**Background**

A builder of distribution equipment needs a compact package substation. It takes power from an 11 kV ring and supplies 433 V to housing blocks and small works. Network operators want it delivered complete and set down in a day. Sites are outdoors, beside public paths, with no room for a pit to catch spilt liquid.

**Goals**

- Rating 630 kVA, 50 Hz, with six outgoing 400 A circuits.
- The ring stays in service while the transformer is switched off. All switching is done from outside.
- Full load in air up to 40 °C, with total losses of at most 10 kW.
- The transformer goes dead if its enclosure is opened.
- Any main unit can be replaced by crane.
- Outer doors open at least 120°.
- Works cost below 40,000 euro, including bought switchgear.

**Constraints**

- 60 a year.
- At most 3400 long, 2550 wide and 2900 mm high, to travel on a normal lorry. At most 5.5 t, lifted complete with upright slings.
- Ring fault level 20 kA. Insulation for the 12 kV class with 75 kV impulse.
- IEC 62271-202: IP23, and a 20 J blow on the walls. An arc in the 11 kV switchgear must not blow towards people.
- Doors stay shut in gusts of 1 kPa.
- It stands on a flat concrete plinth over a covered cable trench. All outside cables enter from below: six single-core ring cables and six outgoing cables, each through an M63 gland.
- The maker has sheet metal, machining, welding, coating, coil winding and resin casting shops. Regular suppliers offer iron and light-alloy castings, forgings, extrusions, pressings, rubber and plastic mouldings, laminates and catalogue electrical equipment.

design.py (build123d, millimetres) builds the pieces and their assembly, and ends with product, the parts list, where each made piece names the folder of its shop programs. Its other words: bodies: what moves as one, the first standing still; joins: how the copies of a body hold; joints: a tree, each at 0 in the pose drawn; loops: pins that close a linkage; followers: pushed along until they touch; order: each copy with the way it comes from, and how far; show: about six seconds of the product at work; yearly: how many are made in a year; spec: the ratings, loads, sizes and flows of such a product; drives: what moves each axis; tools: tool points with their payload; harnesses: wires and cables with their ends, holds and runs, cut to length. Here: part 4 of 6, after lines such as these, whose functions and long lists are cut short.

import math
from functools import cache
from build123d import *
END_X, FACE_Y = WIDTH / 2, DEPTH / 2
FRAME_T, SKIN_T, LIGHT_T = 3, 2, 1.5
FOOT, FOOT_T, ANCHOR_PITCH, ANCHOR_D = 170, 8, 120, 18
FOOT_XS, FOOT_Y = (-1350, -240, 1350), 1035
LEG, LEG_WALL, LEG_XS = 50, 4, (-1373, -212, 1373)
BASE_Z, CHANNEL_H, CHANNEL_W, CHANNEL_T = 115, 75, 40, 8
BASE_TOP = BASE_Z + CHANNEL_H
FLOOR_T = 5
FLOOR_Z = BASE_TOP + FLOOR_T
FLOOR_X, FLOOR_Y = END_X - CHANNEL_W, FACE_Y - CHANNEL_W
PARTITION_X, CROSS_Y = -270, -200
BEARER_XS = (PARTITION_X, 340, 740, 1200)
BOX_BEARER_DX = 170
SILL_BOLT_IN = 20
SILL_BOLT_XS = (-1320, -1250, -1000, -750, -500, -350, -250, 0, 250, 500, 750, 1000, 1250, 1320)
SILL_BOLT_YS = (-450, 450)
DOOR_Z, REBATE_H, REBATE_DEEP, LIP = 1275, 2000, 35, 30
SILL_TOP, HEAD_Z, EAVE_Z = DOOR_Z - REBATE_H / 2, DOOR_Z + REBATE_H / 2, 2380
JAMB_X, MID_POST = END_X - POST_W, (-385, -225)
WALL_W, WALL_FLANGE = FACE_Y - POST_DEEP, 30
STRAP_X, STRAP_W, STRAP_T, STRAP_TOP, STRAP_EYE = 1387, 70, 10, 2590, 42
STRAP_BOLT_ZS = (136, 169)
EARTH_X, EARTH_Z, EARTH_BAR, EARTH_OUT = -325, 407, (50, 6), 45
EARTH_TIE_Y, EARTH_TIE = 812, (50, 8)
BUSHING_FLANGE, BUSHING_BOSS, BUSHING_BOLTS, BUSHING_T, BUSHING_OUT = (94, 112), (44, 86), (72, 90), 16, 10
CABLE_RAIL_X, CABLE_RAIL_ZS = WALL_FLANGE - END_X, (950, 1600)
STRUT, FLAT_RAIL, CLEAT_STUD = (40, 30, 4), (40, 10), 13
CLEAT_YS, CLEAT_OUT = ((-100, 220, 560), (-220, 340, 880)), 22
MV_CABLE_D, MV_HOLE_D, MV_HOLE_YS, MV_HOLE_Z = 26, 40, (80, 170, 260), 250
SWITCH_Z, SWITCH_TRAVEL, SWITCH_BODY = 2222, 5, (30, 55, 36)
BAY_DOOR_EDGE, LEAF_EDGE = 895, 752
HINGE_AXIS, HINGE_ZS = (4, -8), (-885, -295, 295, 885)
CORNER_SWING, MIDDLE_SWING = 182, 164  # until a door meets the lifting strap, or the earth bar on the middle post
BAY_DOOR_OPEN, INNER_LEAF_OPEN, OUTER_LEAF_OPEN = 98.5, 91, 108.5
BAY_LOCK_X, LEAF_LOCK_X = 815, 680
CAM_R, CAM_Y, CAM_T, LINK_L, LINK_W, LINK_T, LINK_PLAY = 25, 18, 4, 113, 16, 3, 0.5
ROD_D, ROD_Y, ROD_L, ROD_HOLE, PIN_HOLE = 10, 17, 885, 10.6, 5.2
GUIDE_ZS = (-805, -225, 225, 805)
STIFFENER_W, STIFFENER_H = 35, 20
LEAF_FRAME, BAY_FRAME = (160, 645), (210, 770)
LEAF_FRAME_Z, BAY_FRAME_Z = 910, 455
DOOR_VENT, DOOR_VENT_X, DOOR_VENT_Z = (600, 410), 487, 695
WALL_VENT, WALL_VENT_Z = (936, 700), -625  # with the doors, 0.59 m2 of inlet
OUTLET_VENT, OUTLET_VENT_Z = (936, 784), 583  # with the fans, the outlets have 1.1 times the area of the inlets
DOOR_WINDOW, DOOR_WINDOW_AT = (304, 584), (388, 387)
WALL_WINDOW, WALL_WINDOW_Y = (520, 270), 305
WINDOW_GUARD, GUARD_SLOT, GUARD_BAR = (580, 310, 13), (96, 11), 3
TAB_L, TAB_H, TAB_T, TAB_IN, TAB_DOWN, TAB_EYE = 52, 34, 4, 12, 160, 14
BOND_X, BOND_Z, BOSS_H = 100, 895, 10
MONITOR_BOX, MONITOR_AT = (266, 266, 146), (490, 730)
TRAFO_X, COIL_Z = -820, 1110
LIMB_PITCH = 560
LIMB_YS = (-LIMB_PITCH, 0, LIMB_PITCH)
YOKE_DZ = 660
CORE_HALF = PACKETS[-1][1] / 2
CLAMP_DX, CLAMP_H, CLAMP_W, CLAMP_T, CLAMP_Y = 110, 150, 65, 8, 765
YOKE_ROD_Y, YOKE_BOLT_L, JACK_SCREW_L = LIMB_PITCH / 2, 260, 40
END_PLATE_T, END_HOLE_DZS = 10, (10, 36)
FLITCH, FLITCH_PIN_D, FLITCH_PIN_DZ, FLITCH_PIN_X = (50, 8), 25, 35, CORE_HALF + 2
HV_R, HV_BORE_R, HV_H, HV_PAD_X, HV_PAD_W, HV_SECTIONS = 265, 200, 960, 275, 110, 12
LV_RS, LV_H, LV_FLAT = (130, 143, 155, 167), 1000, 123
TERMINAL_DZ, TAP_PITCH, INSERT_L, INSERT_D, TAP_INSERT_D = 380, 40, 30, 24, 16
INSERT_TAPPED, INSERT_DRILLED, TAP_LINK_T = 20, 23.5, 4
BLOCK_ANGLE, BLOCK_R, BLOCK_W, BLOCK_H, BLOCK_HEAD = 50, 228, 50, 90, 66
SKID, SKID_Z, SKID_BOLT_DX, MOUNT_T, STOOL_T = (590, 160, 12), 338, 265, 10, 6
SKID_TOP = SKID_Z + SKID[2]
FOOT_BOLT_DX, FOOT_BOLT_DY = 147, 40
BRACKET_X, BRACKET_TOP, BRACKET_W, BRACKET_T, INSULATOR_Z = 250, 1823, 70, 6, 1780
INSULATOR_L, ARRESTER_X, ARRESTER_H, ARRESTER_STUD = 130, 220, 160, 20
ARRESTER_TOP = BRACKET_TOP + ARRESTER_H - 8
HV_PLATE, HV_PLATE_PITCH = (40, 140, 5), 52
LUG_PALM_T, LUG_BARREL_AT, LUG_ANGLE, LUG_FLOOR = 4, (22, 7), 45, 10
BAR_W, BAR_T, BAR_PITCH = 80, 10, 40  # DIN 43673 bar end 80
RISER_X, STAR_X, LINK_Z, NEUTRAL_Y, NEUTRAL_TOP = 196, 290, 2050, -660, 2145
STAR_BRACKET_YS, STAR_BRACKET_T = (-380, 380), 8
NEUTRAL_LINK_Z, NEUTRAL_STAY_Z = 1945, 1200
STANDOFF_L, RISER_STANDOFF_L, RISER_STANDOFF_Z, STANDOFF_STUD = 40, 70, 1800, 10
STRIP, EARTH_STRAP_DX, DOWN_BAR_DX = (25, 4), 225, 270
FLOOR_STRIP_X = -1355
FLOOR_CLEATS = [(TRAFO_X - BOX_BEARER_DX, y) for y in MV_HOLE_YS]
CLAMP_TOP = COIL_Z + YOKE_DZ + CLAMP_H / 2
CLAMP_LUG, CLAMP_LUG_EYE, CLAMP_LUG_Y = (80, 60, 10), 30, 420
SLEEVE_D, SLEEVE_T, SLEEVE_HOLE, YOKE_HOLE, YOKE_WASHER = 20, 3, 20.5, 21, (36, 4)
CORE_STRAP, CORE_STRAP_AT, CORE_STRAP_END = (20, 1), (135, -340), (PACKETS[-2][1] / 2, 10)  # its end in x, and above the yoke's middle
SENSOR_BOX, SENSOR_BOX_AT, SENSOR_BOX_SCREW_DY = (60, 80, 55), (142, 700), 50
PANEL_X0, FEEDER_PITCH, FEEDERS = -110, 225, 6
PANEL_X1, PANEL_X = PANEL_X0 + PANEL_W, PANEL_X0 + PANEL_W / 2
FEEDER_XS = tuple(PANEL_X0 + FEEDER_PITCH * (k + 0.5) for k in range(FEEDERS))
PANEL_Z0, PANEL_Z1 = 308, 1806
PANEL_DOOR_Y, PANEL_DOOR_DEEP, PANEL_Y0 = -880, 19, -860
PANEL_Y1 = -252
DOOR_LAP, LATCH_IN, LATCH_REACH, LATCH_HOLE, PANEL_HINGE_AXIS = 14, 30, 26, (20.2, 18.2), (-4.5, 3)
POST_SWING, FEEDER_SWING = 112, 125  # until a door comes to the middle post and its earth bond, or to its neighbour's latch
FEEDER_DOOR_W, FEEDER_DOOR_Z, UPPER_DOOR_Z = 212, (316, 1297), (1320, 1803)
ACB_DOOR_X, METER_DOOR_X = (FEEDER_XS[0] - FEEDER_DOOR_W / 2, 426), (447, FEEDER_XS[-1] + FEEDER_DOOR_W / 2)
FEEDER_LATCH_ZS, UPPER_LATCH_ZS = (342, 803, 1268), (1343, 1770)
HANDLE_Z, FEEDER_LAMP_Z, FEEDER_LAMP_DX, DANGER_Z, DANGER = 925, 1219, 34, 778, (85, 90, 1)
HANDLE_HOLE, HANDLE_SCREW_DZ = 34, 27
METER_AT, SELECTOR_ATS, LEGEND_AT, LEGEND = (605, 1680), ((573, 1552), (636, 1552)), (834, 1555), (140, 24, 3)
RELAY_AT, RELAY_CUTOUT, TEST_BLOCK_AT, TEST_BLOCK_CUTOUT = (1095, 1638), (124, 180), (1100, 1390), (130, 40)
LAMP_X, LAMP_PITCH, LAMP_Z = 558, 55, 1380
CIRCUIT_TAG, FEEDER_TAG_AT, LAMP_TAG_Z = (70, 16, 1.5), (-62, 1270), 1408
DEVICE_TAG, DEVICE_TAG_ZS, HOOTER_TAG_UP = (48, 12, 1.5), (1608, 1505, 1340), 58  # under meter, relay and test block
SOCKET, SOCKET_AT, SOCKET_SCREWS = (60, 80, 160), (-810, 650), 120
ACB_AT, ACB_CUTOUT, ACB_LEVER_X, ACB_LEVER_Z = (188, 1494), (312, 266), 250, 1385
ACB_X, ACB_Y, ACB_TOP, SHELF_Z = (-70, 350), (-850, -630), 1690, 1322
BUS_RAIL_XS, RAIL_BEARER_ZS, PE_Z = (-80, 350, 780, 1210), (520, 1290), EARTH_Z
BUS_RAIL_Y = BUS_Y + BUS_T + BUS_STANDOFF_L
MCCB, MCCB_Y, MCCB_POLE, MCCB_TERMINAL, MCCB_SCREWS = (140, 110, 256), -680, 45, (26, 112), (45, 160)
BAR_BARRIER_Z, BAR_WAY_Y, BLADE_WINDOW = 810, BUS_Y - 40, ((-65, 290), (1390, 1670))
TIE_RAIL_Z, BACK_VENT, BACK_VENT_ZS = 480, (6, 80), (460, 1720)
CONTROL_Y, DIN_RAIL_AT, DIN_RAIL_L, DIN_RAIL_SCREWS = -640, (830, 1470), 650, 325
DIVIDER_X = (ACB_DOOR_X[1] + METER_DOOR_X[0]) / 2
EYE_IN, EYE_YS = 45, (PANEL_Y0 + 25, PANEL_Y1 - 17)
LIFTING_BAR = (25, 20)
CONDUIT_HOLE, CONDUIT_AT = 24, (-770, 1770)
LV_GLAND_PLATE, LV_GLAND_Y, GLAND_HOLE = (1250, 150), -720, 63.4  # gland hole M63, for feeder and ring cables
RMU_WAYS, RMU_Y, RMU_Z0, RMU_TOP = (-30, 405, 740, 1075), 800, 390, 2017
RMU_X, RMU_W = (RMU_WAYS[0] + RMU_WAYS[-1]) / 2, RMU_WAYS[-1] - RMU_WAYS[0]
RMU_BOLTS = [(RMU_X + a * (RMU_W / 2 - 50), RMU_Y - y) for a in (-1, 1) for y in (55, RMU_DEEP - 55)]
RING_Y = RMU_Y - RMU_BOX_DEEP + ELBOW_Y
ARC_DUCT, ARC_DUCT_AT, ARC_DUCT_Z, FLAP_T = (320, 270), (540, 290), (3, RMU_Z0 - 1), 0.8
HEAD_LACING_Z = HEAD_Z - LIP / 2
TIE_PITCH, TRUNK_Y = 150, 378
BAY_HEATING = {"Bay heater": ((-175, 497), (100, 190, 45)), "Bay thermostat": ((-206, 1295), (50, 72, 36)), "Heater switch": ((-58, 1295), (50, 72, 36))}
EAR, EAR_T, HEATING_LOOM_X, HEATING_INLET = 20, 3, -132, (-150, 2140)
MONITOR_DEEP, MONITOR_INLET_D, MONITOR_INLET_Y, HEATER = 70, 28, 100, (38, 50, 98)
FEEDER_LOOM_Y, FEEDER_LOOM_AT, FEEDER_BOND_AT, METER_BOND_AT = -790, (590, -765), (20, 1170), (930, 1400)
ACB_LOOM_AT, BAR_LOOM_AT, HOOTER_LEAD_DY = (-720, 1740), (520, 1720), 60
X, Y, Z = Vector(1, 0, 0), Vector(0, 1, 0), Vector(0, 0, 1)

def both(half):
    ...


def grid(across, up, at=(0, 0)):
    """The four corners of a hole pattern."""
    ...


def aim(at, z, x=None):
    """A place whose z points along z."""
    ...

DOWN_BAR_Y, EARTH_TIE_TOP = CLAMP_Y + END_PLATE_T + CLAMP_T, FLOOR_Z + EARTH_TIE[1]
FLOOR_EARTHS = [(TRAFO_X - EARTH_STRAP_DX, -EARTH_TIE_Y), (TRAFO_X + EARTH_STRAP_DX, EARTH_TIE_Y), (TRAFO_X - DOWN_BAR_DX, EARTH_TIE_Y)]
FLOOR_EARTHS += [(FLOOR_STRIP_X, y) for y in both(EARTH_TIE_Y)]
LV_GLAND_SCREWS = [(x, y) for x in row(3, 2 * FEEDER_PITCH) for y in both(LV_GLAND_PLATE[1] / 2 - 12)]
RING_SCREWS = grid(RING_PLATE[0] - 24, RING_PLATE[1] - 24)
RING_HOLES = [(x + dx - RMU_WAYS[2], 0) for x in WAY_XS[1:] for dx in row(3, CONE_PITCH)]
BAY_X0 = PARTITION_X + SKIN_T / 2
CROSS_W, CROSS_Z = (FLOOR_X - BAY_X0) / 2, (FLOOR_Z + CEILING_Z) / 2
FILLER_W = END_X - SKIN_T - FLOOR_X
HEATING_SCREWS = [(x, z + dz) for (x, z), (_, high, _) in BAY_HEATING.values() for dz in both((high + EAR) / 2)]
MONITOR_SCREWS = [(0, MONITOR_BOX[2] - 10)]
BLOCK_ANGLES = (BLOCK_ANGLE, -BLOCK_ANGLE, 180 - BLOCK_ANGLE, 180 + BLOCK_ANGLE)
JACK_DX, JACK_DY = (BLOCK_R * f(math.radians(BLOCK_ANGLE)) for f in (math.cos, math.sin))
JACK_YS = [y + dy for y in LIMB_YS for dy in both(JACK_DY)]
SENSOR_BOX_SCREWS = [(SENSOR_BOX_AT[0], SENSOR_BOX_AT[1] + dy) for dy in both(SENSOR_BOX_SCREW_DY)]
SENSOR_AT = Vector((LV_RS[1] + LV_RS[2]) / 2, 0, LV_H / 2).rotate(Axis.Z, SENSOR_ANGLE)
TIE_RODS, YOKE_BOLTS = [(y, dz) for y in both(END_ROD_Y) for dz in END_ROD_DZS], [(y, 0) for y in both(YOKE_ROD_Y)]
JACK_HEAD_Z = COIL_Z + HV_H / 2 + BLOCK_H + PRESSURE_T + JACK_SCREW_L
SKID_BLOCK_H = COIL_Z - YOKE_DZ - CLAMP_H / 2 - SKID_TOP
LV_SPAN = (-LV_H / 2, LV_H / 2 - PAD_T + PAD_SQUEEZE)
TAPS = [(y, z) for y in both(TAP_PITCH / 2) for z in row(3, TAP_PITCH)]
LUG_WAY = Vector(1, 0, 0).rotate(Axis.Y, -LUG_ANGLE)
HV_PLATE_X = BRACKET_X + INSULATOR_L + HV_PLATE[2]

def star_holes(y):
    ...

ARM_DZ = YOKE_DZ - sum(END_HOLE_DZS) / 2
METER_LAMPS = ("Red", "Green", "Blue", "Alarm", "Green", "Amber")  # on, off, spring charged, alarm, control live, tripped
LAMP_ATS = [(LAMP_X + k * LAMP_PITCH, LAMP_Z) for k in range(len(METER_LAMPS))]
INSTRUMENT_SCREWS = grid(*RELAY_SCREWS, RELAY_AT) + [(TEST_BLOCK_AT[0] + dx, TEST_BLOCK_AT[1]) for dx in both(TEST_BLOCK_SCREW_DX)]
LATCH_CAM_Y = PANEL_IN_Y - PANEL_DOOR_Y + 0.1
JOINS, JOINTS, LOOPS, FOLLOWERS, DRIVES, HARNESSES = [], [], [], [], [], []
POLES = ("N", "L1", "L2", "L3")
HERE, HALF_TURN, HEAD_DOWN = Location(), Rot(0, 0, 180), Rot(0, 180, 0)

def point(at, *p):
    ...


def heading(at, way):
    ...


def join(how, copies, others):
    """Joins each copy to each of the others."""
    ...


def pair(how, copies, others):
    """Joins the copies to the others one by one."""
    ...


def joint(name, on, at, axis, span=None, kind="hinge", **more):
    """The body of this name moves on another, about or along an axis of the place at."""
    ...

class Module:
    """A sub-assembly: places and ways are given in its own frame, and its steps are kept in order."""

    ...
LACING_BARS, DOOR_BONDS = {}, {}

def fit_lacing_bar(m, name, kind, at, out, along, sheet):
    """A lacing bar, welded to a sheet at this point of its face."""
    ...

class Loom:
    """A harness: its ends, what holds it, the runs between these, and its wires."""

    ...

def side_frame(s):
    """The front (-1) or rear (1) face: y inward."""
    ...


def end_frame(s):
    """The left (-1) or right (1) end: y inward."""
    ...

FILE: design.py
def lay_base(m):
    middle = BASE_Z + CHANNEL_H / 2
    sides = m.put("Front base channel", [Pos(0, -FLOOR_Y, middle)])
    ends = m.put("End base channel", [Pos(s * FLOOR_X, 0, middle) * Rot(0, 0, -90 * s) for s in (-1, 1)], Z * 100)
    bearers = m.put("Floor bearer", [Pos(x - CHANNEL_W / 2, 0, middle) * Rot(0, 0, -90) for x in BEARER_XS], Z * 100)
    boxes = m.put("Transformer bearer", [Pos(TRAFO_X + dx, 0, middle) for dx in both(BOX_BEARER_DX)], Z * 100)
    sides += m.put("Rear base channel", [Pos(0, FLOOR_Y, middle)], Y * 100)
    join("weld", ends + bearers + boxes, sides)
    for s, side in zip((-1, 1), sides):
        join("weld", m.put("Strap block", [side_frame(s) * Pos(x, 0, middle) for x in both(STRAP_X)], Y * (60 * s)), [side])
        legs = m.put("Leg", [Pos(x, s * (FACE_Y - LEG / 2), FOOT_T) for x in LEG_XS], Y * (100 * s))
        join("weld", legs, [side])
        pair("weld", m.put("Foot plate", [Pos(x, s * FOOT_Y, 0) for x in FOOT_XS], Y * (200 * s)), legs)
        join("weld", m.put("Side skirt", [side_frame(s)], Y * (60 * s)), [side])
    for s, end in zip((-1, 1), ends):
        join("weld", m.put("End skirt", [end_frame(s)], X * (60 * s)), [end])
    floors = [m.put(piece, [Pos(0, 0, BASE_TOP)], Z * 50) for piece in ("Transformer floor", "Panel floor", "Switchgear floor")]
    join("weld", floors[0], boxes + bearers[:1])
    join("weld", floors[1] + floors[2], bearers)
    join("weld", m.put("Stool", [Pos(TRAFO_X, y, SKID_Z - MOUNT_T) * HEAD_DOWN for y in both(LIMB_PITCH)], Z * 50), floors[0])
    stands = [Pos(RMU_X, y, FLOOR_Z) * turn for (_, y), turn in zip(RMU_BOLTS, (HALF_TURN, HERE))]
    join("weld", m.put("Earth tie", [Pos(0, y, 0) for y in both(EARTH_TIE_Y)], Z * 50), floors[0])
    vent = m.within(Pos(*ARC_DUCT_AT))
    duct = [vent.put("Arc duct", [turn], Z * 250)[0] for turn in (HERE, HALF_TURN)]
    pair("weld", duct + duct[:1], floors[2] * 2 + duct[1:])
    join("weld", m.put("Switchgear stand", stands, Z * 50), floors[2])
    join("glue", vent.put("Relief flap", [Pos(0, 0, ARC_DUCT_Z[1])], Z * 30), duct)  # bedded in sealant
    for piece, at, screws, ways in (("Feeder gland plate", (PANEL_X, LV_GLAND_Y), LV_GLAND_SCREWS, [(x - PANEL_X, 0) for x in FEEDER_XS]),
                                    ("Ring gland plate", (RMU_WAYS[2], RING_Y), RING_SCREWS, RING_HOLES)):
        here = m.within(Pos(*at, FLOOR_Z))
        cover = here.put(piece, [HERE], Z * 50)
        here.fasten("Screw M5x10", [(*p, FRAME_T) for p in screws], Z)
        join("snap", here.put("Gland plug", [Pos(*p, FRAME_T) for p in ways], Z * 30), cover)


def fit_vent(m, kind, sheet):
    """Louvres outside and a screen inside, stitch welded to the sheet."""
    join("weld", m.put(f"{kind} louvre", [HERE], -Y * 40) + m.put(f"{kind} screen", [Pos(0, SKIN_T, 0)], Y * 80), sheet)


def fit_window(m, kind, sheet):
    gasket = m.put(f"{kind} gasket", [HERE], -Y * 30)
    join("snap", gasket, sheet)
    join("snap", m.put(f"{kind} pane", [HERE], -Y * 30), gasket)  # the rubber's lip is drawn over it with a cord


def jamb_frame(s, x, hand):
    """A shut door's frame on the front (-1) or rear (1), hinged at x on the left (1) or right (-1)."""
    return Pos(x, 0, DOOR_Z) * side_frame(s) * (HERE if hand > 0 else HEAD_DOWN)


# name: piece, face, jamb, hand, angle open, free edge, lock, stile, stiffener's x and z, vents' z, switches' x
DOORS = {
    "front transformer door": ("Front transformer door", -1, -JAMB_X, 1, BAY_DOOR_OPEN, BAY_DOOR_EDGE, BAY_LOCK_X, "Short stile", BAY_FRAME, both(BAY_FRAME_Z), both(DOOR_VENT_Z), (200, 265)),
    "rear transformer door": ("Rear transformer door", 1, -JAMB_X, -1, 0, BAY_DOOR_EDGE, BAY_LOCK_X, "Long stile", BAY_FRAME, (-BAY_FRAME_Z, LEAF_FRAME_Z), (-DOOR_VENT_Z,), (200, 265)),
    "front plain leaf": ("Plain leaf", -1, MID_POST[1], 1, INNER_LEAF_OPEN, LEAF_EDGE, None, "Leaf stile", LEAF_FRAME, both(LEAF_FRAME_Z), (), ()),
    "front locking leaf": ("Window leaf", -1, JAMB_X, -1, OUTER_LEAF_OPEN, LEAF_EDGE, LEAF_LOCK_X, "Leaf stile", LEAF_FRAME, both(LEAF_FRAME_Z), (), (165,)),
    "rear plain leaf": ("Plain leaf", 1, JAMB_X, 1, 0, LEAF_EDGE, None, "Leaf stile", LEAF_FRAME, both(LEAF_FRAME_Z), (), ()),
    "rear locking leaf": ("Locking leaf", 1, MID_POST[1], -1, 0, LEAF_EDGE, LEAF_LOCK_X, "Leaf stile", LEAF_FRAME, both(LEAF_FRAME_Z), (), (165,)),
}
LIP_BACK = REBATE_DEEP + FRAME_T
POSTS, JAMB_SCREWS, PLUNGERS = {}, {}, {}


def bond_end(door):
    """The sign of a door's z at its earth bond: at the foot or, where the feeder doors swing past, at the top."""
    return DOORS[door][3] * (1 if door == "front plain leaf" else -1)


def jamb_bond(door):
    return Vector(LIP / 2 + 2, LIP_BACK + BOSS_H, bond_end(door) * (BOND_Z - 40))

def lay_shell(kiosk):
    m = Module("shell")
    sills = m.put("Front sill", [Pos(0, -FACE_Y, BASE_TOP)])
    end_sills = [m.put("End sill", [end_frame(s) * Pos(0, 0, BASE_TOP)], X * (60 * s))[0] for s in (-1, 1)]
    sills += m.put("Rear sill", [Pos(0, FACE_Y, BASE_TOP)], Y * 60)
    join("weld", end_sills, sills)
    for s, rail, middle in zip((-1, 1), sills, ("Front middle post", "Rear middle post")):
        corners = m.put("Corner post", [jamb_frame(s, e * END_X, e * s) for e in (-1, 1)], Z * 60)
        posts = corners + m.put(middle, [Pos(0, s * FACE_Y, DOOR_Z)], Z * 60)
        POSTS.update({(s, x): [post] for x, post in zip((-JAMB_X, JAMB_X, MID_POST[1]), posts)})
        join("weld", posts, [rail])
    walls = {}
    for e, rail, pieces in zip((-1, 1), end_sills, (("Vented wall", "Rear vented wall"), ("Plain wall", "Plain wall"))):
        for s, piece in zip((-1, 1), pieces):
            walls[e, s] = m.put(piece, [Pos(0, s * WALL_W / 2, DOOR_Z) * end_frame(e)], X * (60 * e))
            join("weld", walls[e, s], [rail, *POSTS[s, e * JAMB_X]])
    halves = [m.put(piece, [Pos(PARTITION_X, 0, 0)], Z * 2200)[0] for piece in ("Front partition", "Rear partition")]
    pair("weld", halves + halves[:1], POSTS[-1, MID_POST[1]] + POSTS[1, MID_POST[1]] + halves[1:])
    cross = [m.put(piece, [aim((BAY_X0 + CROSS_W * k, CROSS_Y, CROSS_Z), -Y, X)], Z * 2200)[0] for piece, k in (("Heater partition", 0.5), ("Cross partition", 1.5))]
    cross += m.put("Partition filler", [aim((FLOOR_X + FILLER_W / 2, CROSS_Y, DOOR_Z), -Y, X)], -Y * 100, -X * 100)
    pair("weld", cross + cross[2:], halves[:1] + cross[:2] + walls[1, -1])
    heads = {}
    for s, piece in ((-1, "Front head"), (1, "Rear head")):
        heads[s] = m.put(piece, [Pos(0, s * FACE_Y, HEAD_Z)], Z * 100)
        join("weld", heads[s], [post for (face, _), (post,) in POSTS.items() if face == s])
    for e in (-1, 1):
        join("weld", m.put("End head", [end_frame(e) * Pos(0, 0, HEAD_Z)], X * (60 * e)), heads[-1] + heads[1] + walls[e, -1] + walls[e, 1])
    for s in (-1, 1):
        straps = m.put("Lifting strap", [Pos(x, 0, 0) * side_frame(s) for x in both(STRAP_X)], Y * (60 * s))
        pair("weld", straps, POSTS[s, -JAMB_X] + POSTS[s, JAMB_X])
        tab = jamb_frame(s, MID_POST[0] + TAB_IN + FRAME_T, s) * Pos(0, 0, -s * TAB_DOWN)
        join("weld", m.put("Padlock tab", [tab], Y * (30 * s)), POSTS[s, MID_POST[1]])
    for name, (_, s, x, hand, *_, switches) in DOORS.items():
        jamb = m.within(jamb_frame(s, x, hand))
        join("weld", jamb.put("Earth boss", [aim(jamb_bond(name) - Y * BOSS_H, Y)], Y * 30), POSTS[s, x])
        if switches:
            join("weld", jamb.put("Switch bracket", [Pos(u, LIP_BACK, hand * (SWITCH_Z - DOOR_Z)) * Rot(0, 90 - 90 * hand, 0) for u in switches], Y * 30), heads[s])
    spacers = [(y, EARTH_Z) for y in both(EARTH_TIE_Y)] + [(NEUTRAL_Y, NEUTRAL_STAY_Z)]
    pair("weld", m.put("Earth spacer", [aim((PARTITION_X - SKIN_T / 2, *p), -X) for p in spacers], -X * 30), halves + halves[:1])
    for s in (-1, 1):
        for kind, z in (("Wall", WALL_VENT_Z), ("Outlet", OUTLET_VENT_Z)):
            fit_vent(m.within(Pos(0, s * WALL_W / 2, DOOR_Z + z) * end_frame(-1)), kind, walls[-1, s])
        join("weld", m.put("Window guard", [aim((SKIN_T + WINDOW_GUARD[2] - END_X, s * WALL_WINDOW_Y, DOOR_Z), -X, Y)], X * 60), walls[-1, s])
        join("weld", m.put("Cable rail", [aim((CABLE_RAIL_X, 0, z), Y * s, -X) for z in CABLE_RAIL_ZS], X * 60), walls[-1, s])
    for name, kind, s, x in (("front head", "Medium", -1, TRAFO_X), ("rear head", "Medium", 1, TRAFO_X), ("panel bay head", "Long", -1, 450), ("switchgear bay head", "Long", 1, 620)):
        fit_lacing_bar(m, name, kind, (x, s * (FACE_Y - LIP_BACK), HEAD_LACING_Z), Y * -s, X, heads[s])
    for name, y, half in zip(("front partition", "rear partition"), both(TRUNK_Y), halves):
        fit_lacing_bar(m, name, "Medium", (BAY_X0 - SKIN_T, y, SWITCH_Z), -X, Y, [half])
    fit_lacing_bar(m, "cross partition", "Long", (HEATING_LOOM_X, CROSS_Y, 1380), Y, Z, cross[:1])
    fit_lacing_bar(m, "riser", "Short", (BAY_X0, CONDUIT_AT[0], 2030), X, Z, halves[:1])
    fit_lacing_bar(m, "switchgear bay", "Short", (BAY_X0, 900, SWITCH_Z - 80), X, Y, halves[1:])

    for s in (-1, 1):
        fit_window(m.within(Pos(0, s * WALL_WINDOW_Y, DOOR_Z) * end_frame(-1)), "Wall", walls[-1, s])
        post = m.within(Pos(EARTH_X, 0, EARTH_Z) * side_frame(s))
        post.put("Earth bushing", [Pos(0, FRAME_T, 0)], Y * 80)
        post.fasten("Bolt M8x20", [(x, 0, z) for x, z in grid(*BUSHING_BOLTS)], -Y)
    for name, (_, s, x, hand, angle, *_, switches) in DOORS.items():
        jamb, out = m.within(jamb_frame(s, x, hand)), SWITCH_TRAVEL if angle else 0
        JAMB_SCREWS[name] = jamb.fasten("Screw M6x10", [jamb_bond(name) + Y], Y)
        for k, u in enumerate(switches, 1):
            switch, plunger = jamb.within(Pos(u, 0, hand * (SWITCH_Z - DOOR_Z))), f"{name} switch {k}"
            PLUNGERS[plunger] = switch.place("Switch plunger", [Pos(0, SKIN_T - out, 0)], plunger)
            switch.step(switch.place("Door switch", [Pos(0, LIP_BACK + FRAME_T, 0)]) + PLUNGERS[plunger], Y * 70)
            joint(plunger, "frame", switch.at, Y, (out - SWITCH_TRAVEL, out + 1), "slide")
    m.put("Cable cleat", [aim((CABLE_RAIL_X, y, z), X, Y) for z, ys in zip(CABLE_RAIL_ZS, CLEAT_YS) for y in ys], X * 30)
    join("snap", m.put("Cable grommet", [aim((BAY_X0, y, MV_HOLE_Z), X) for y in MV_HOLE_YS], X * 30), halves[1:])
    pair("snap", m.put("Conduit grommet", [aim((BAY_X0, y, SWITCH_Z), X) for y in both(-CONDUIT_AT[0])], X * 30), halves)

    join("snap", m.put("Conduit grommet", [aim((BAY_X0, *HEATING_INLET), X)], X * 30), halves[:1])
    for piece, ((x, z), _) in BAY_HEATING.items():
        m.put(piece, [Pos(x, CROSS_Y, z)], Y * 60)
    m.fasten("Tapping screw 4.8x13", [(x, CROSS_Y + EAR_T, z) for x, z in HEATING_SCREWS], Y)
    kiosk.take(m, Z * 400)
    for s in (-1, 1):
        kiosk.fasten("Bolt M8x25", [(x, s * (FACE_Y - SILL_BOLT_IN), BASE_TOP + FRAME_T) for x in SILL_BOLT_XS], Z, then=[Z * FLOOR_T, Y * (-130 * s)])
        kiosk.fasten("Bolt M8x16", [(s * (END_X - SILL_BOLT_IN), y, BASE_TOP + FRAME_T) for y in SILL_BOLT_YS], Z, then=[Z * FLOOR_T, X * (-130 * s)])
        kiosk.fasten("Bolt M16x40", [(x, s * (FACE_Y + STRAP_T), z) for x in both(STRAP_X) for z in STRAP_BOLT_ZS], Y * s)


def fit_lock(m, door):
    """Handle, cam, two links and two rods, with the rods drawn in; a quarter turn shoots them."""
    lock = f"{door} lock"
    m.step(m.place("Lock barrel") + m.place("Lock handle", body=lock), -Y * 40)
    m.put("Ring nut", [Pos(0, SKIN_T, 0)], Y * 40)
    cam = m.put("Lock cam", [Pos(0, CAM_Y, 0)], Y * 30, body=lock)
    m.fasten("Washer bolt M6x12", [(0, CAM_Y + CAM_T, 0)], Y, body=lock)
    joint(lock, door, m.at, -Y, (0, 90), holds_by="hand")  # open, the two rods balance; shot, the links are at dead centre and the key holds it
    eye, link_y = math.sqrt(LINK_L ** 2 - CAM_R ** 2), CAM_Y + CAM_T + LINK_PLAY
    for k, half in enumerate((m, m.within(HEAD_DOWN)), 1):
        link, rod = f"{door} link {k}", f"{door} rod {k}"
        bar = half.put("Lock rod", [Pos(0, ROD_Y, eye)], Z * (ROD_L + 40), body=rod)
        half.put("Lock link", [Pos(CAM_R, link_y, 0) * Rot(0, -math.degrees(math.atan2(eye, -CAM_R)), 0)], Y * 30, body=link)
        # The rivets are set over a shim, so that they fill cam and rod and leave the link free.
        join("stake", half.fasten("Rivet 5x8", [(CAM_R, CAM_Y + 8, 0)], Y, body=lock), cam)
        join("stake", half.fasten("Rivet 5x14", [(0, CAM_Y + 8, eye)], Y, body=rod), bar)
        joint(link, lock, half.at * Pos(CAM_R, link_y, 0), Y)
        joint(rod, door, half.at * Pos(0, ROD_Y, eye), Z, (0, round(LINK_L + CAM_R - eye, 1)), "slide")
        LOOPS.append({"between": [link, rod], "at": point(half.at, 0, link_y, eye), "axis": heading(half.at, Y)})


def fit_monitor(m, leaf, box):
    """The winding temperature monitor is read from outside; its terminals lie in a box on the door's back."""
    pair("snap", m.put("Temperature monitor", [Pos(0, -SKIN_T, 0)], -Y * 100) + m.put("Monitor grommet", [Pos(0, MONITOR_INLET_Y, MONITOR_BOX[1] / 2)], Z * 30), leaf + box)
    m.put("Monitor lid", [HERE], Y * 40)
    for e in (-1, 1):
        m.fasten("Tapping screw 4.8x13", [(u, v, e * (MONITOR_BOX[1] / 2 + LIGHT_T)) for u, v in MONITOR_SCREWS], Z * e)


def lay_door(kiosk, name):
    piece, s, x, hand, angle, edge, lock_x, stile, frame_xs, frame_zs, vents, switches = DOORS[name]
    shut = jamb_frame(s, x, hand)
    axis = shut * Pos(*HINGE_AXIS)
    m = Module(name, axis * Rot(0, 0, -angle) * Pos(*HINGE_AXIS).inverse(), name)
    jamb, upright = kiosk.within(shut), HERE if hand > 0 else HEAD_DOWN
    leaf, back = m.put(piece, [HERE]), SKIN_T + STIFFENER_H
    inset = (STIFFENER_W / 2, -STIFFENER_W / 2)
    welded = m.put(stile, [aim((u + d, back, hand * sum(frame_zs) / 2), -Y, Z) for u, d in zip(frame_xs, inset)], Y * 50)
    welded += m.put("Leaf rail" if edge == LEAF_EDGE else "Door rail", [aim((sum(frame_xs) / 2, back, hand * (z + d)), -Y, X) for z, d in zip(frame_zs, inset)], Y * 50)
    welded += m.put("Padlock tab", [Pos(edge - TAB_IN, 0, -hand * TAB_DOWN)], -Y * 30)
    welded += m.put("Earth boss", [aim((BOND_X, SKIN_T, bond_end(name) * BOND_Z), Y)], Y * 50)
    welded += m.put("Rod guide", [Pos(lock_x, SKIN_T, z) for z in GUIDE_ZS], Y * 50) if lock_x else m.put("Meeting strip", [Pos(edge, 0, 0)], Y * 50)
    if name == "rear transformer door":
        box = m.within(Pos(MONITOR_AT[0], SKIN_T, hand * MONITOR_AT[1]))
        welded += box.put("Monitor box", [HERE], Y * 50)
        fit_lacing_bar(m, name, "Short", (BOND_X, SKIN_T, hand * (MONITOR_AT[1] - 60)), Y, Z, leaf)
    join("weld", welded, leaf)
    for z in HINGE_ZS:
        fixed, moving = jamb.place("Hinge frame leaf", [Pos(*HINGE_AXIS, z)]), m.place("Hinge door leaf", [Pos(*HINGE_AXIS, z)])
        m.step(fixed + moving, -X * 40)
        pair("weld", fixed + moving, POSTS[s, x] + leaf)
    for z in vents:
        fit_vent(m.within(Pos(DOOR_VENT_X, 0, hand * z) * upright), "Door", leaf)
    if name == "rear transformer door":
        fit_monitor(box, leaf, welded[-1:])
    if piece == "Window leaf":
        fit_window(m.within(Pos(DOOR_WINDOW_AT[0], 0, hand * DOOR_WINDOW_AT[1])), "Door", leaf)
    if lock_x:
        fit_lock(m.within(Pos(lock_x, 0, 0)), name)
    on_door, on_jamb = Vector(BOND_X, SKIN_T + BOSS_H, bond_end(name) * BOND_Z), jamb_bond(name)
    screws = m.fasten("Screw M6x10", [on_door + Y], Y) + JAMB_SCREWS[name]
    kiosk.take(m, Y * (100 * s))
    join("glue", kiosk.within(m.at, name).put("Leaf seal" if edge == LEAF_EDGE else "Transformer door seal", [HERE], Y * 60), leaf)

    first = {"after": {"rear locking leaf": 90}} if name == "rear plain leaf" else {}
    joint(name, "frame", axis, -Z, (-angle, (MIDDLE_SWING if x in MID_POST else CORNER_SWING) - angle), **first)
    FOLLOWERS.extend({"joint": switch, "between": plunger + leaf, "toward": -1} for switch, plunger in PLUNGERS.items() if switch.startswith(name))

    # The earth bond loops round the lip from the post to the door.
    bond = Loom(f"Bond of {name}")
    bond.end("door", screws[0], point(m.at, *on_door), heading(shut, Z * -bond_end(name)), heading(m.at, Y), "ring M6")
    bond.end("post", screws[1], point(shut, *on_jamb), heading(shut, (X - Z * (2 * bond_end(name))).normalized()), heading(shut, Y), "ring M6")
    bond.run("post", 300, "door")
    bond.net("PE", "6 mm2 green-yellow flex", "post.1", "door.1")


POST_INSERTS = [HEAD_DOWN, Pos(0, 0, INSULATOR_L)]


def coil_inserts():
    """Where the terminals and the taps stand in an HV coil."""
    return [[aim((-HV_PAD_X, *p), -X) for p in spots] for spots in ([(0, z) for z in both(TERMINAL_DZ)], TAPS)]


def lay_coil(k):
    """One phase: the LV winding with its leads, and the cast HV coil."""
    at = Pos(TRAFO_X, LIMB_YS[k], COIL_Z)
    low, high = Module(f"LV coil {k + 1}", at), Module(f"HV coil {k + 1}", at)
    foil = low.put("LV winding", [HERE])
    for piece in ("Phase lead", "Star lead"):
        join("weld", low.put(piece, [Pos(0, 0, -COIL_Z)], Z * 1100 if piece == "Phase lead" else X * 100), foil)
    join("glue", low.put("Duct stick", [Rot(0, 0, a) * Pos(LV_RS[1], 0, 0) for a in BLOCK_ANGLES], -Z * 1100), foil)
    join("glue", low.put("Winding sensor", [Pos(SENSOR_AT)], Z * 600), foil)
    winding = high.put("HV winding", [HERE])
    terminals, taps = coil_inserts()
    inserts = high.put("Terminal insert", terminals, -X * 40) + high.put("Tap insert", taps, -X * 40)
    join("overmould", high.put("HV coil casting", [HERE], in_place="poured"), winding + inserts)
    high.put("Tap link", [aim((-HV_PAD_X, 0, 0), -X, Y)], -X * 30)
    high.fasten("Washer bolt M8x16", [(-HV_PAD_X - TAP_LINK_T, y, 0) for y in both(TAP_PITCH / 2)], -X)
    return low, high


def lay_clamps(m, level):
    """The two clamps of the lower (-1) or upper (1) yoke, drawn onto their packers by long bolts."""
    z, clamps = COIL_Z + level * YOKE_DZ, []
    for s, turn in ((1, HERE), (-1, HALF_TURN)):
        m.within(turn).put("Yoke packer", [aim((CORE_HALF, y, z), X, Y) for y in both(YOKE_ROD_Y)], X * 250)
        side = Module(f"{'upper' if level > 0 else 'lower'} {'LV' if s > 0 else 'HV'} clamp", m.at * turn)
        clamp = side.put("Upper clamp" if level > 0 else "Lower clamp", [Pos(CLAMP_DX, 0, z)])
        for e in (-1, 1):
            join("weld", side.put("Clamp end plate", [aim((CLAMP_DX + CLAMP_W / 2, e * CLAMP_Y, z), Y * e, Z * -level)], Y * (30 * e)), clamp)
        join("weld", side.put("Flitch pin", [aim((FLITCH_PIN_X, y, z - level * FLITCH_PIN_DZ), X) for y in LIMB_YS], X * 100), clamp)
        way_in = [X * (250 * s)]
        if level > 0:
            join("weld", side.put("Jack bar", [Pos(JACK_DX, 0, z - CLAMP_H / 2 + CLAMP_T)], X * 100), clamp)
            bracket, ys = ("Star bar bracket", STAR_BRACKET_YS) if s > 0 else ("Insulator bracket", LIMB_YS)
            join("weld", side.put(bracket, [Pos(0, y, 0) for y in ys], X * 100), clamp)
            join("weld", side.put("Clamp lug", [Pos(CLAMP_DX + CLAMP_T, y, CLAMP_TOP) for y in both(CLAMP_LUG_Y)], Z * 30), clamp)
            side.put("Jack screw", [Pos(JACK_DX, y, JACK_HEAD_Z) for y in JACK_YS], Z * JACK_SCREW_L, X * 50)
            if s > 0:
                fit_lacing_bar(side, "clamp", "Long", (CLAMP_DX + 50, 0, CLAMP_TOP), Z, Y, clamp)
                side.put("Riser support", [aim((CLAMP_DX + CLAMP_T, y, RISER_STANDOFF_Z), X) for y in LIMB_YS], X * 30)
                way_in = [X * 7, Z * 500]
        m.take(side, *way_in)
        clamps += clamp
    seat, rods = CLAMP_DX + CLAMP_T, [(y, z - level * dz) for y, dz in TIE_RODS]
    m.put("Rod sleeve", [aim((0, y, z), X) for y, _ in YOKE_BOLTS], -X * (YOKE_BOLT_L + 50))
    m.put("Yoke washer", [aim((-seat, y, z), -X) for y, _ in YOKE_BOLTS], -X * 80)
    m.put("Yoke bolt", [aim((-seat - YOKE_WASHER[1], y, z), -X) for y, _ in YOKE_BOLTS], -X * (YOKE_BOLT_L + 50))
    m.fasten("Washer nut M12", [(seat, y, z) for y, _ in YOKE_BOLTS], X)
    m.put("Yoke bolt", [aim((-seat, *p), -X) for p in rods], -X * (YOKE_BOLT_L + 50))
    m.fasten("Washer nut M12", [(seat, *p) for p in rods], X)
    return clamps


def fit_rod(m, name, piece, start, end, sleeve=None):
    """A copper rod with a lug crimped on each end."""
    link = Module(name, m.at)
    rod = link.put(piece, [start])
    if sleeve:
        join("glue", link.put(sleeve, [start], along=rod[0]), rod)
    for at in (start, end):
        join("crimp", link.within(at).put("Angled lug", [HERE], LUG_WAY * -40), rod)
    m.take(link, -X * 150)


def lay_transformer(kiosk):
    m = Module("transformer", Pos(TRAFO_X, 0, 0))
    yoke = m.put("Yoke", [Pos(0, 0, COIL_Z) * HEAD_DOWN])
    limbs = m.put("Outer limb", [turn * Pos(0, LIMB_PITCH, COIL_Z) for turn in (HALF_TURN, HERE)], Z * 250)
    limbs[1:1] = m.put("Middle limb", [Pos(0, 0, COIL_Z)], X * 250)
    join("glue", limbs, yoke)  # their plates are interleaved and then varnished
    for s in (-1, 1):
        pair("glue", m.put("Flitch plate", [aim((s * CORE_HALF, y, COIL_Z), X * s, Z) for y in LIMB_YS], X * (50 * s)), limbs)  # banded with resin glass tape
    lower = lay_clamps(m, -1)
    for end, turn in (("rear", HERE), ("front", HALF_TURN)):
        skid = Module(f"{end} skid", m.at * turn * Pos(0, LIMB_PITCH, SKID_Z))
        sole = skid.put("Skid", [HERE])
        join("weld", skid.put("Skid block", [Pos(x, 0, SKID[2]) for x in both(FOOT_BOLT_DX)], Z * 30), sole)
        join("glue", skid.put("Core pad", [Pos(0, 0, SKID[2])], Z * 30), sole)
        m.take(skid, -Z * 60)
    for x in both(FOOT_BOLT_DX):
        m.fasten("Washer bolt M12x25", [(x, y + dy, SKID_TOP + SKID_BLOCK_H + CLAMP_T) for y in both(LIMB_PITCH) for dy in both(FOOT_BOLT_DY)], Z)

    spokes = [Pos(0, y, COIL_Z) * Rot(0, 0, a) for y in LIMB_YS for a in BLOCK_ANGLES]
    below, block_at = [at * Rot(180, 0, 0) for at in spokes], Pos(0, 0, HV_H / 2)
    cushions = m.put("Block cushion", [Pos(s * (CLAMP_DX + CLAMP_W / 2), 0, COIL_Z - YOKE_DZ + CLAMP_H / 2) for s in (1, -1)], Z * 60)
    pair("glue", cushions, lower)
    feet = m.put("Coil block", [at * block_at for at in below], Z * 100)
    pair("glue", feet, [cushions[k // 2 % 2] for k in range(len(below))])
    for k, y in enumerate(LIMB_YS):
        low, high = lay_coil(k)
        m.take(high, Z * 1400)
        join("glue", m.put("Barrier tube", [Pos(0, y, COIL_Z)], Z * 1400), feet[4 * k:4 * k + 4])
        m.take(low, Z * 1400)
    pads = m.put("Block pad", [at * Pos((LV_RS[0] + LV_RS[3]) / 2, 0, LV_SPAN[1]) for at in spokes], Z * 300)
    heads = m.put("Coil block", [at * block_at for at in spokes], Z * 300)
    pair("glue", pads, [f"LV winding-{k // 4 + 1}" for k in range(len(pads))])
    pair("glue", m.put("Pressure plate", [at * block_at * Pos(BLOCK_R, 0, BLOCK_H) for at in spokes], Z * 300), heads)
    m.put("Yoke", [Pos(0, 0, COIL_Z)], Z * 450)  # it is laced into the limbs plate by plate
    lay_clamps(m, 1)
    m.put("Core earth strap", [Pos(0, CORE_STRAP_AT[1], CLAMP_TOP)], Z * 100)
    m.fasten("Screw M6x10", [(*CORE_STRAP_AT, CLAMP_TOP + CORE_STRAP[1])], Z)
    m.put("Sensor box", [Pos(*SENSOR_BOX_AT, CLAMP_TOP)], Z * 100)
    m.fasten("Screw M6x10", [(*p, CLAMP_TOP + 3) for p in SENSOR_BOX_SCREWS], Z)

    # LV side: terminals on their supports, and the star point.
    m.put("Riser packer", [aim((RISER_X, y, RISER_STANDOFF_Z), -X, Y) for y in LIMB_YS], Z * 350)
    m.fasten("Washer bolt M8x30", [(RISER_X + BAR_T, y, RISER_STANDOFF_Z) for y in LIMB_YS], X)
    m.put("Bar support", [aim((BRACKET_X, y, INSULATOR_Z), X) for y in STAR_BRACKET_YS], X * 40)
    m.put("Star bar", [Pos(STAR_X, 0, 0)], X * 50)
    m.fasten("Washer bolt M8x20", [(STAR_X + BAR_T, y, INSULATOR_Z) for y in STAR_BRACKET_YS], X)
    m.put("Neutral riser", [Pos(STAR_X, NEUTRAL_Y, 0)], -Y * 150)
    m.fasten("Washer bolt M12x40", [(STAR_X + BAR_T, *p) for y in (NEUTRAL_Y, *LIMB_YS) for p in star_holes(y)], X, 2 * BAR_T)

    # HV side: insulators, arresters, the delta and the line leads.
    for k, y in enumerate(LIMB_YS, 1):
        post = Module(f"post insulator {k}", m.at * aim((-BRACKET_X, y, INSULATOR_Z), -X))
        inserts = post.put("Terminal insert", POST_INSERTS)
        join("overmould", post.put("Post insulator", [HERE], in_place="poured"), inserts)
        m.take(post, -X * 50)
    m.fasten("Washer bolt M12x25", [(BRACKET_T - BRACKET_X, y, INSULATOR_Z) for y in LIMB_YS], X)
    m.put("HV terminal plate", [aim((-BRACKET_X - INSULATOR_L, y, INSULATOR_Z), -X, Y) for y in LIMB_YS], -X * 30)
    m.fasten("Washer bolt M12x20", [(-HV_PLATE_X, y, INSULATOR_Z) for y in LIMB_YS], -X)
    arresters = m.put("Surge arrester", [Pos(-ARRESTER_X, y, BRACKET_TOP) for y in LIMB_YS], Z * 40)
    m.fasten("Washer nut M10", [(-ARRESTER_X, y, BRACKET_TOP - BRACKET_T) for y in LIMB_YS], -Z)
    m.fasten("Washer nut M8", [(-ARRESTER_X, y, ARRESTER_TOP + 1.5) for y in LIMB_YS], Z)
    tops, bottoms = ([Vector(-HV_PAD_X, y, COIL_Z + dz) for y in LIMB_YS] for dz in (TERMINAL_DZ, -TERMINAL_DZ))
    for a, b, kind in ((1, 0, "Short"), (2, 1, "Short"), (0, 2, "Long")):
        lugs = aim(bottoms[a], -X, tops[b] - bottoms[a]), aim(tops[b], -X, bottoms[a] - tops[b])
        fit_rod(m, f"delta link {b + 1}", f"{kind} delta link", *lugs, f"{kind} link sleeve")
    plates = [Vector(-HV_PLATE_X, y, INSULATOR_Z - HV_PLATE_PITCH) for y in LIMB_YS]
    for k, (top, end) in enumerate(zip(tops, plates), 1):
        fit_rod(m, f"line lead {k}", "Line lead", aim(top - X * LUG_PALM_T, -X, Z), aim(end, -X, -Z))
    m.fasten("Washer bolt M12x20", [p - X * LUG_PALM_T for p in bottoms], -X)
    m.fasten("Washer bolt M12x25", [p - X * (2 * LUG_PALM_T) for p in tops], -X)
    # The heads face the earthed brackets, and leave 122 of air.
    m.fasten("Bolt M12x25", [p + X * HV_PLATE[2] for p in plates], X, LUG_PALM_T + HV_PLATE[2])
    m.put("Cable lug", [aim((-HV_PLATE_X, y, INSULATOR_Z + HV_PLATE_PITCH), -X, Z) for y in LIMB_YS], -X * 30)
    studs = m.fasten("Bolt M12x25", [(HV_PLATE[2] - HV_PLATE_X, y, INSULATOR_Z + HV_PLATE_PITCH) for y in LIMB_YS], X, LUG_PALM_T + HV_PLATE[2])
    for pole, y, arrester, stud in zip(POLES[1:], LIMB_YS, arresters, studs):
        lead = Loom(f"Arrester lead {pole}", studs[-1])
        lead.end("line", stud, (TRAFO_X - HV_PLATE_X + HV_PLATE[2], y, INSULATOR_Z + HV_PLATE_PITCH), Z, X, "ring M12")
        lead.end("cap", arrester, (TRAFO_X - ARRESTER_X, y, ARRESTER_TOP), -X, Z, "ring M8")
        lead.run("line", 235, "cap", cover="red shrink")
        lead.net(f"HV {pole}", "16 mm2 red silicone", "line.1", "cap.1")
    arm_x = -CLAMP_DX - CLAMP_W / 2
    m.put("Earth arm", [Pos(arm_x, CLAMP_Y + END_PLATE_T, COIL_Z + z) for z in both(ARM_DZ)], Y * 30)
    m.fasten("Washer bolt M10x25", [(arm_x, DOWN_BAR_Y, COIL_Z + e * (YOKE_DZ - dz)) for e in (-1, 1) for dz in END_HOLE_DZS], Y)

    bay = kiosk.within(m.at)
    kiosk.put("Cable cleat", [aim((*p, FLOOR_Z), Z, Y) for p in FLOOR_CLEATS], Z * 30)
    kiosk.put("Floor earth strip", [Pos(FLOOR_STRIP_X, 0, EARTH_TIE_TOP)], X * 100)
    bay.put("Skid mount", [Pos(0, y, SKID_Z - MOUNT_T) for y in both(LIMB_PITCH)], Z * 30)
    bay.take(m, Z * 2300)
    for turn in (HERE, HALF_TURN):
        end = bay.within(turn)
        for s in (-1, 1):
            end.fasten("Bolt M16x50", [(s * SKID_BOLT_DX, LIMB_PITCH, SKID_TOP)], Z)
            end.fasten("Lock nut M16", [(s * SKID_BOLT_DX, LIMB_PITCH, SKID_Z - MOUNT_T - STOOL_T)], -Z, then=(X * (60 * s), Y * 300))  # snug on the rubber
        end.put("Earth strap", [Pos(EARTH_STRAP_DX, 0, 0)], Z * 120, Y * 550)
        end.fasten("Washer bolt M8x16", [(EARTH_STRAP_DX, LIMB_PITCH + SKID[1] / 2 - 20, SKID_TOP + STRIP[1])], Z)
    bay.put("Arrester earth bar", [Pos(-DOWN_BAR_DX, DOWN_BAR_Y, 0)], Y * 60)
    bay.fasten("Washer bolt M8x16", [(-DOWN_BAR_DX, DOWN_BAR_Y + STRIP[1], COIL_Z + z) for z in both(ARM_DZ)], Y)
    kiosk.fasten("Washer bolt M8x16", [(*p, EARTH_TIE_TOP + STRIP[1]) for p in FLOOR_EARTHS], Z)
    return studs


def fit_tags(m, piece, spots, sheet):
    """Plates stuck to the face of a sheet."""
    join("glue", m.put(piece, [aim((x, 0, z), -Y, X) for x, z in spots], -Y * 30), sheet)


def fit_lamps(m, colours, spots):
    for colour, (x, z) in zip(colours, spots):
        m.put(f"{colour} lamp", [Pos(x, 0, z)], -Y * 60)
    m.put("Ring nut", [Pos(x, SKIN_T, z) for x, z in spots], Y * 60)


def lay_panel_door(name, piece, xs, zs, latch_zs, hand, swing, face, lacing=None, bond=None):
    """A panel door with its hinges and latches; the module that it gives has the panel's x and z."""
    m = Module(name, Pos(0, PANEL_DOOR_Y, 0), name)
    own = m.within(Pos(xs[hand < 0], 0, 0) * (HERE if hand > 0 else HEAD_DOWN))
    leaf = own.put(piece, [HERE])
    for z in (zs[0] + 90, zs[1] - 90):
        at = [Pos(*PANEL_HINGE_AXIS, hand * z)]
        pair("weld", own.step(own.place("Panel hinge fixed", at, "frame") + own.place("Panel hinge leaf", at), -X * 30), face + leaf)
    if lacing:
        kind, (x, z), along = lacing
        fit_lacing_bar(m, name, kind, (x, SKIN_T, z), Y, along, leaf)
        seat = Vector(bond[0], SKIN_T + BOSS_H, bond[1])
        join("weld", m.put("Earth boss", [aim(seat - Y * BOSS_H, Y)], Y * 30), leaf)
        DOOR_BONDS[name] = (m.fasten("Screw M6x10", [seat + Y], Y)[0], point(m.at, *seat))
    undone = {}
    for k, z in enumerate(latch_zs, 1):
        latch, spot = f"{name} latch {k}", own.within(Pos(xs[1] - xs[0] - LATCH_IN, 0, hand * z))
        parts = spot.step(spot.place("Latch housing") + spot.place("Latch knob", body=latch), -Y * 40)
        join("snap", parts[:1], leaf)
        spot.put("Latch cam", [Pos(0, LATCH_CAM_Y, 0)], Y * 20, body=latch)
        joint(latch, name, spot.at, Y * (hand if z > sum(zs) / 2 else -hand), (0, 90), holds_by=parts)
        undone[latch] = 90
    if xs[0] == ACB_DOOR_X[0]:
        undone["front plain leaf"] = 45
    joint(name, "frame", own.at * Pos(*PANEL_HINGE_AXIS, hand * sum(zs) / 2), -Z, (0, swing), after=undone)
    return m, leaf


def lay_panel_doors(panel, face, shafts):
    unlatch = X * (LATCH_REACH + DOOR_LAP - LATCH_IN + 2)
    for k, x in list(enumerate(FEEDER_XS, 1))[::-1]:
        swing = POST_SWING if k == 1 else FEEDER_SWING
        m, leaf = lay_panel_door(f"feeder door {k}", "Feeder door", [x + v for v in both(FEEDER_DOOR_W / 2)], FEEDER_DOOR_Z, FEEDER_LATCH_ZS, 1, swing, face,
                                 ("Short", (x - 60, 1140), Z), (x + FEEDER_BOND_AT[0], FEEDER_BOND_AT[1]))
        fit_lamps(m, ("Red", "Green"), [(x + dx, FEEDER_LAMP_Z) for dx in both(FEEDER_LAMP_DX)])
        fit_tags(m, "Danger plate", [(x, DANGER_Z)], leaf)
        fit_tags(m, "Circuit tag", [(x + FEEDER_TAG_AT[0], FEEDER_TAG_AT[1])], leaf)
        handle, spot = f"feeder handle {k}", m.within(Pos(x, 0, HANDLE_Z))
        parts = spot.step(spot.place("Handle base") + spot.place("Feeder handle", body=handle), -Y * 40)
        spot.fasten("Screw M4x10", [(0, SKIN_T, dz) for dz in both(HANDLE_SCREW_DZ)], Y)
        joint(handle, m.name, spot.at, Y, (0, 90), holds_by=parts)
        FOLLOWERS.append({"joint": f"feeder breaker {k}", "between": [shafts[k - 1], parts[1]], "pushed": True})
        panel.take(m, -unlatch, -Y * 80)

    m, leaf = lay_panel_door("incomer door", "Incomer door", ACB_DOOR_X, UPPER_DOOR_Z, UPPER_LATCH_ZS, 1, POST_SWING, face)
    panel.take(m, -unlatch, -Y * 80)
    join("snap", panel.put("Breaker escutcheon", [Pos(ACB_AT[0], PANEL_DOOR_Y, ACB_AT[1])], -Y * 30, body=m.body), leaf)

    # The relay comes to the kiosk's post when this door is 75 degrees open.
    m, leaf = lay_panel_door("meter door", "Meter door", METER_DOOR_X, UPPER_DOOR_Z, UPPER_LATCH_ZS, -1, 75, face, ("Medium", (850, 1465), X), METER_BOND_AT)
    fit_lamps(m, METER_LAMPS, LAMP_ATS)
    meter = m.within(Pos(METER_AT[0], 0, METER_AT[1]))
    join("snap", meter.step(meter.place("Meter") + meter.place("Meter display"), -Y * 80)[:1], leaf)
    for k, (x, z) in enumerate(SELECTOR_ATS, 1):
        selector, spot = f"selector {k}", m.within(Pos(x, 0, z))
        parts = spot.step(spot.place("Selector body") + spot.place("Selector knob", body=selector), -Y * 80)
        spot.put("Ring nut", [Pos(0, SKIN_T, 0)], Y * 80)
        joint(selector, m.name, spot.at, Y, (-45, 45), holds_by=parts)
    for piece, (x, z) in (("Protection relay", RELAY_AT), ("Test block", TEST_BLOCK_AT)):
        spot = m.within(Pos(x, 0, z))
        spot.step(spot.place(piece) + (spot.place("Relay movement") if piece == "Protection relay" else []), -Y * 130)
    m.fasten("Screw M4x10", [(x, SKIN_T, z) for x, z in INSTRUMENT_SCREWS], Y)
    fit_tags(m, "Legend plate", [LEGEND_AT], leaf)
    fit_tags(m, "Circuit tag", [(LAMP_X + LAMP_PITCH, LAMP_TAG_Z)], leaf)
    fit_tags(m, "Device tag", [(at[0], z) for at, z in zip((METER_AT, RELAY_AT, TEST_BLOCK_AT), DEVICE_TAG_ZS)], leaf)
    panel.take(m, unlatch, -Y * 150)

def lay_cubicle(m):
    """The welded sheet work of the panel."""
    middle = (PANEL_Y0 + PANEL_Y1) / 2
    plinths = m.put("Long plinth", [Pos(PANEL_X, PANEL_Y0, FLOOR_Z)])
    ends = m.put("End plinth", [Pos(PANEL_X0, middle, FLOOR_Z), Pos(PANEL_X1, middle, FLOOR_Z) * HALF_TURN], Y * 50)
    plinths += m.put("Long plinth", [Pos(PANEL_X, PANEL_Y1, FLOOR_Z) * HALF_TURN], Y * 50)
    join("weld", ends, plinths)
    face = m.put("Panel face", [Pos(0, PANEL_Y0, 0)], Z * 50)
    sides = m.put("Left panel side", [Pos(PANEL_X0, 0, 0)], -X * 60) + m.put("Right panel side", [Pos(PANEL_X1, 0, 0)], X * 60)
    join("weld", face, sides + plinths[:1])
    pair("weld", sides, ends)
    fit_lacing_bar(m, "socket", "Short", (PANEL_X0 + SKIN_T, SOCKET_AT[0], HANDLE_Z - 25), X, Z, sides[:1])
    dividers = m.put("Feeder divider", [Pos(x + FEEDER_PITCH / 2, 0, 0) for x in FEEDER_XS[:-1]], Z * 1600)
    join("weld", m.put("Rail bearer", [aim((PANEL_X, MCCB_Y, TIE_RAIL_Z), X, Y)], Z * 1400), sides)  # the outgoing cables are tied to it
    carrier = m.put("Breaker plate", [Pos(PANEL_X, MCCB_Y, HANDLE_Z)], Z * 1100)
    low, high = ([aim((PANEL_X, BUS_RAIL_Y + FLAT_RAIL[1], z), X, Y)] for z in RAIL_BEARER_ZS)
    bearers = m.put("Rail bearer", low, Z * 1400)
    join("weld", m.put("Bar barrier", [Pos(0, 0, BAR_BARRIER_Z)], Z * 1100), sides + carrier)
    bearers = bearers + m.put("Rail bearer", high, Z * 600)
    deck = Module("shelf")
    shelf = deck.put("Breaker shelf", [Pos(PANEL_X, 0, SHELF_Z)])
    fit_lacing_bar(deck, "shelf", "Long", (PANEL_X - 20, FEEDER_LOOM_Y, SHELF_Z - FRAME_T), -Z, X, shelf)
    m.take(deck, Z * 600)
    join("weld", dividers, face + carrier)
    join("weld", carrier + bearers + shelf, sides)
    join("weld", m.put("Busbar rail", [Pos(x, BUS_RAIL_Y, 0) * Rot(0, 0, 90) for x in BUS_RAIL_XS], Z * 1500), bearers)
    wall = Module("metering compartment")
    divider = wall.put("Meter divider", [HERE])
    for name, z in (("upper", 1600), ("lower", 1360)):
        fit_lacing_bar(wall, name, "Medium", (DIN_RAIL_AT[0], CONTROL_Y, z), -Y, X, divider)
    fit_lacing_bar(wall, "divider", "Short", (DIVIDER_X + SKIN_T / 2, CONDUIT_AT[0], 1540), X, Z, divider)
    m.take(wall, Z * 600)
    join("weld", divider, face + shelf + sides[1:])
    join("weld", m.put("Incomer barrier", [HERE], Z * 600), sides[:1] + divider)
    beams = m.put("Lifting bar", [Pos(PANEL_X, y, PANEL_Z1 - LIFTING_BAR[1]) for y in EYE_YS], Z * 30)
    join("weld", beams, sides)
    for (name, kind, x), y, beam in zip((("incomer", "Short", 160), ("bar chamber", "Medium", 330)), EYE_YS, beams):
        fit_lacing_bar(m, name, kind, (x, y, PANEL_Z1 - LIFTING_BAR[1]), -Z, X, [beam])
    grommets = [aim((PANEL_X0, *CONDUIT_AT), -X), *[aim((DIVIDER_X - SKIN_T / 2, *at), -X) for at in (CONDUIT_AT, ACB_LOOM_AT)]]
    pair("snap", m.put("Conduit grommet", grommets, -X * 30), sides[:1] + divider * 2)
    join("snap", m.put("Conduit grommet", [aim((BAR_LOOM_AT[0], CONTROL_Y, BAR_LOOM_AT[1]), -Y)], -Y * 30), divider)
    join("snap", m.put("Shelf grommet", [Pos(*FEEDER_LOOM_AT, SHELF_Z)], Z * 30), shelf)
    return face
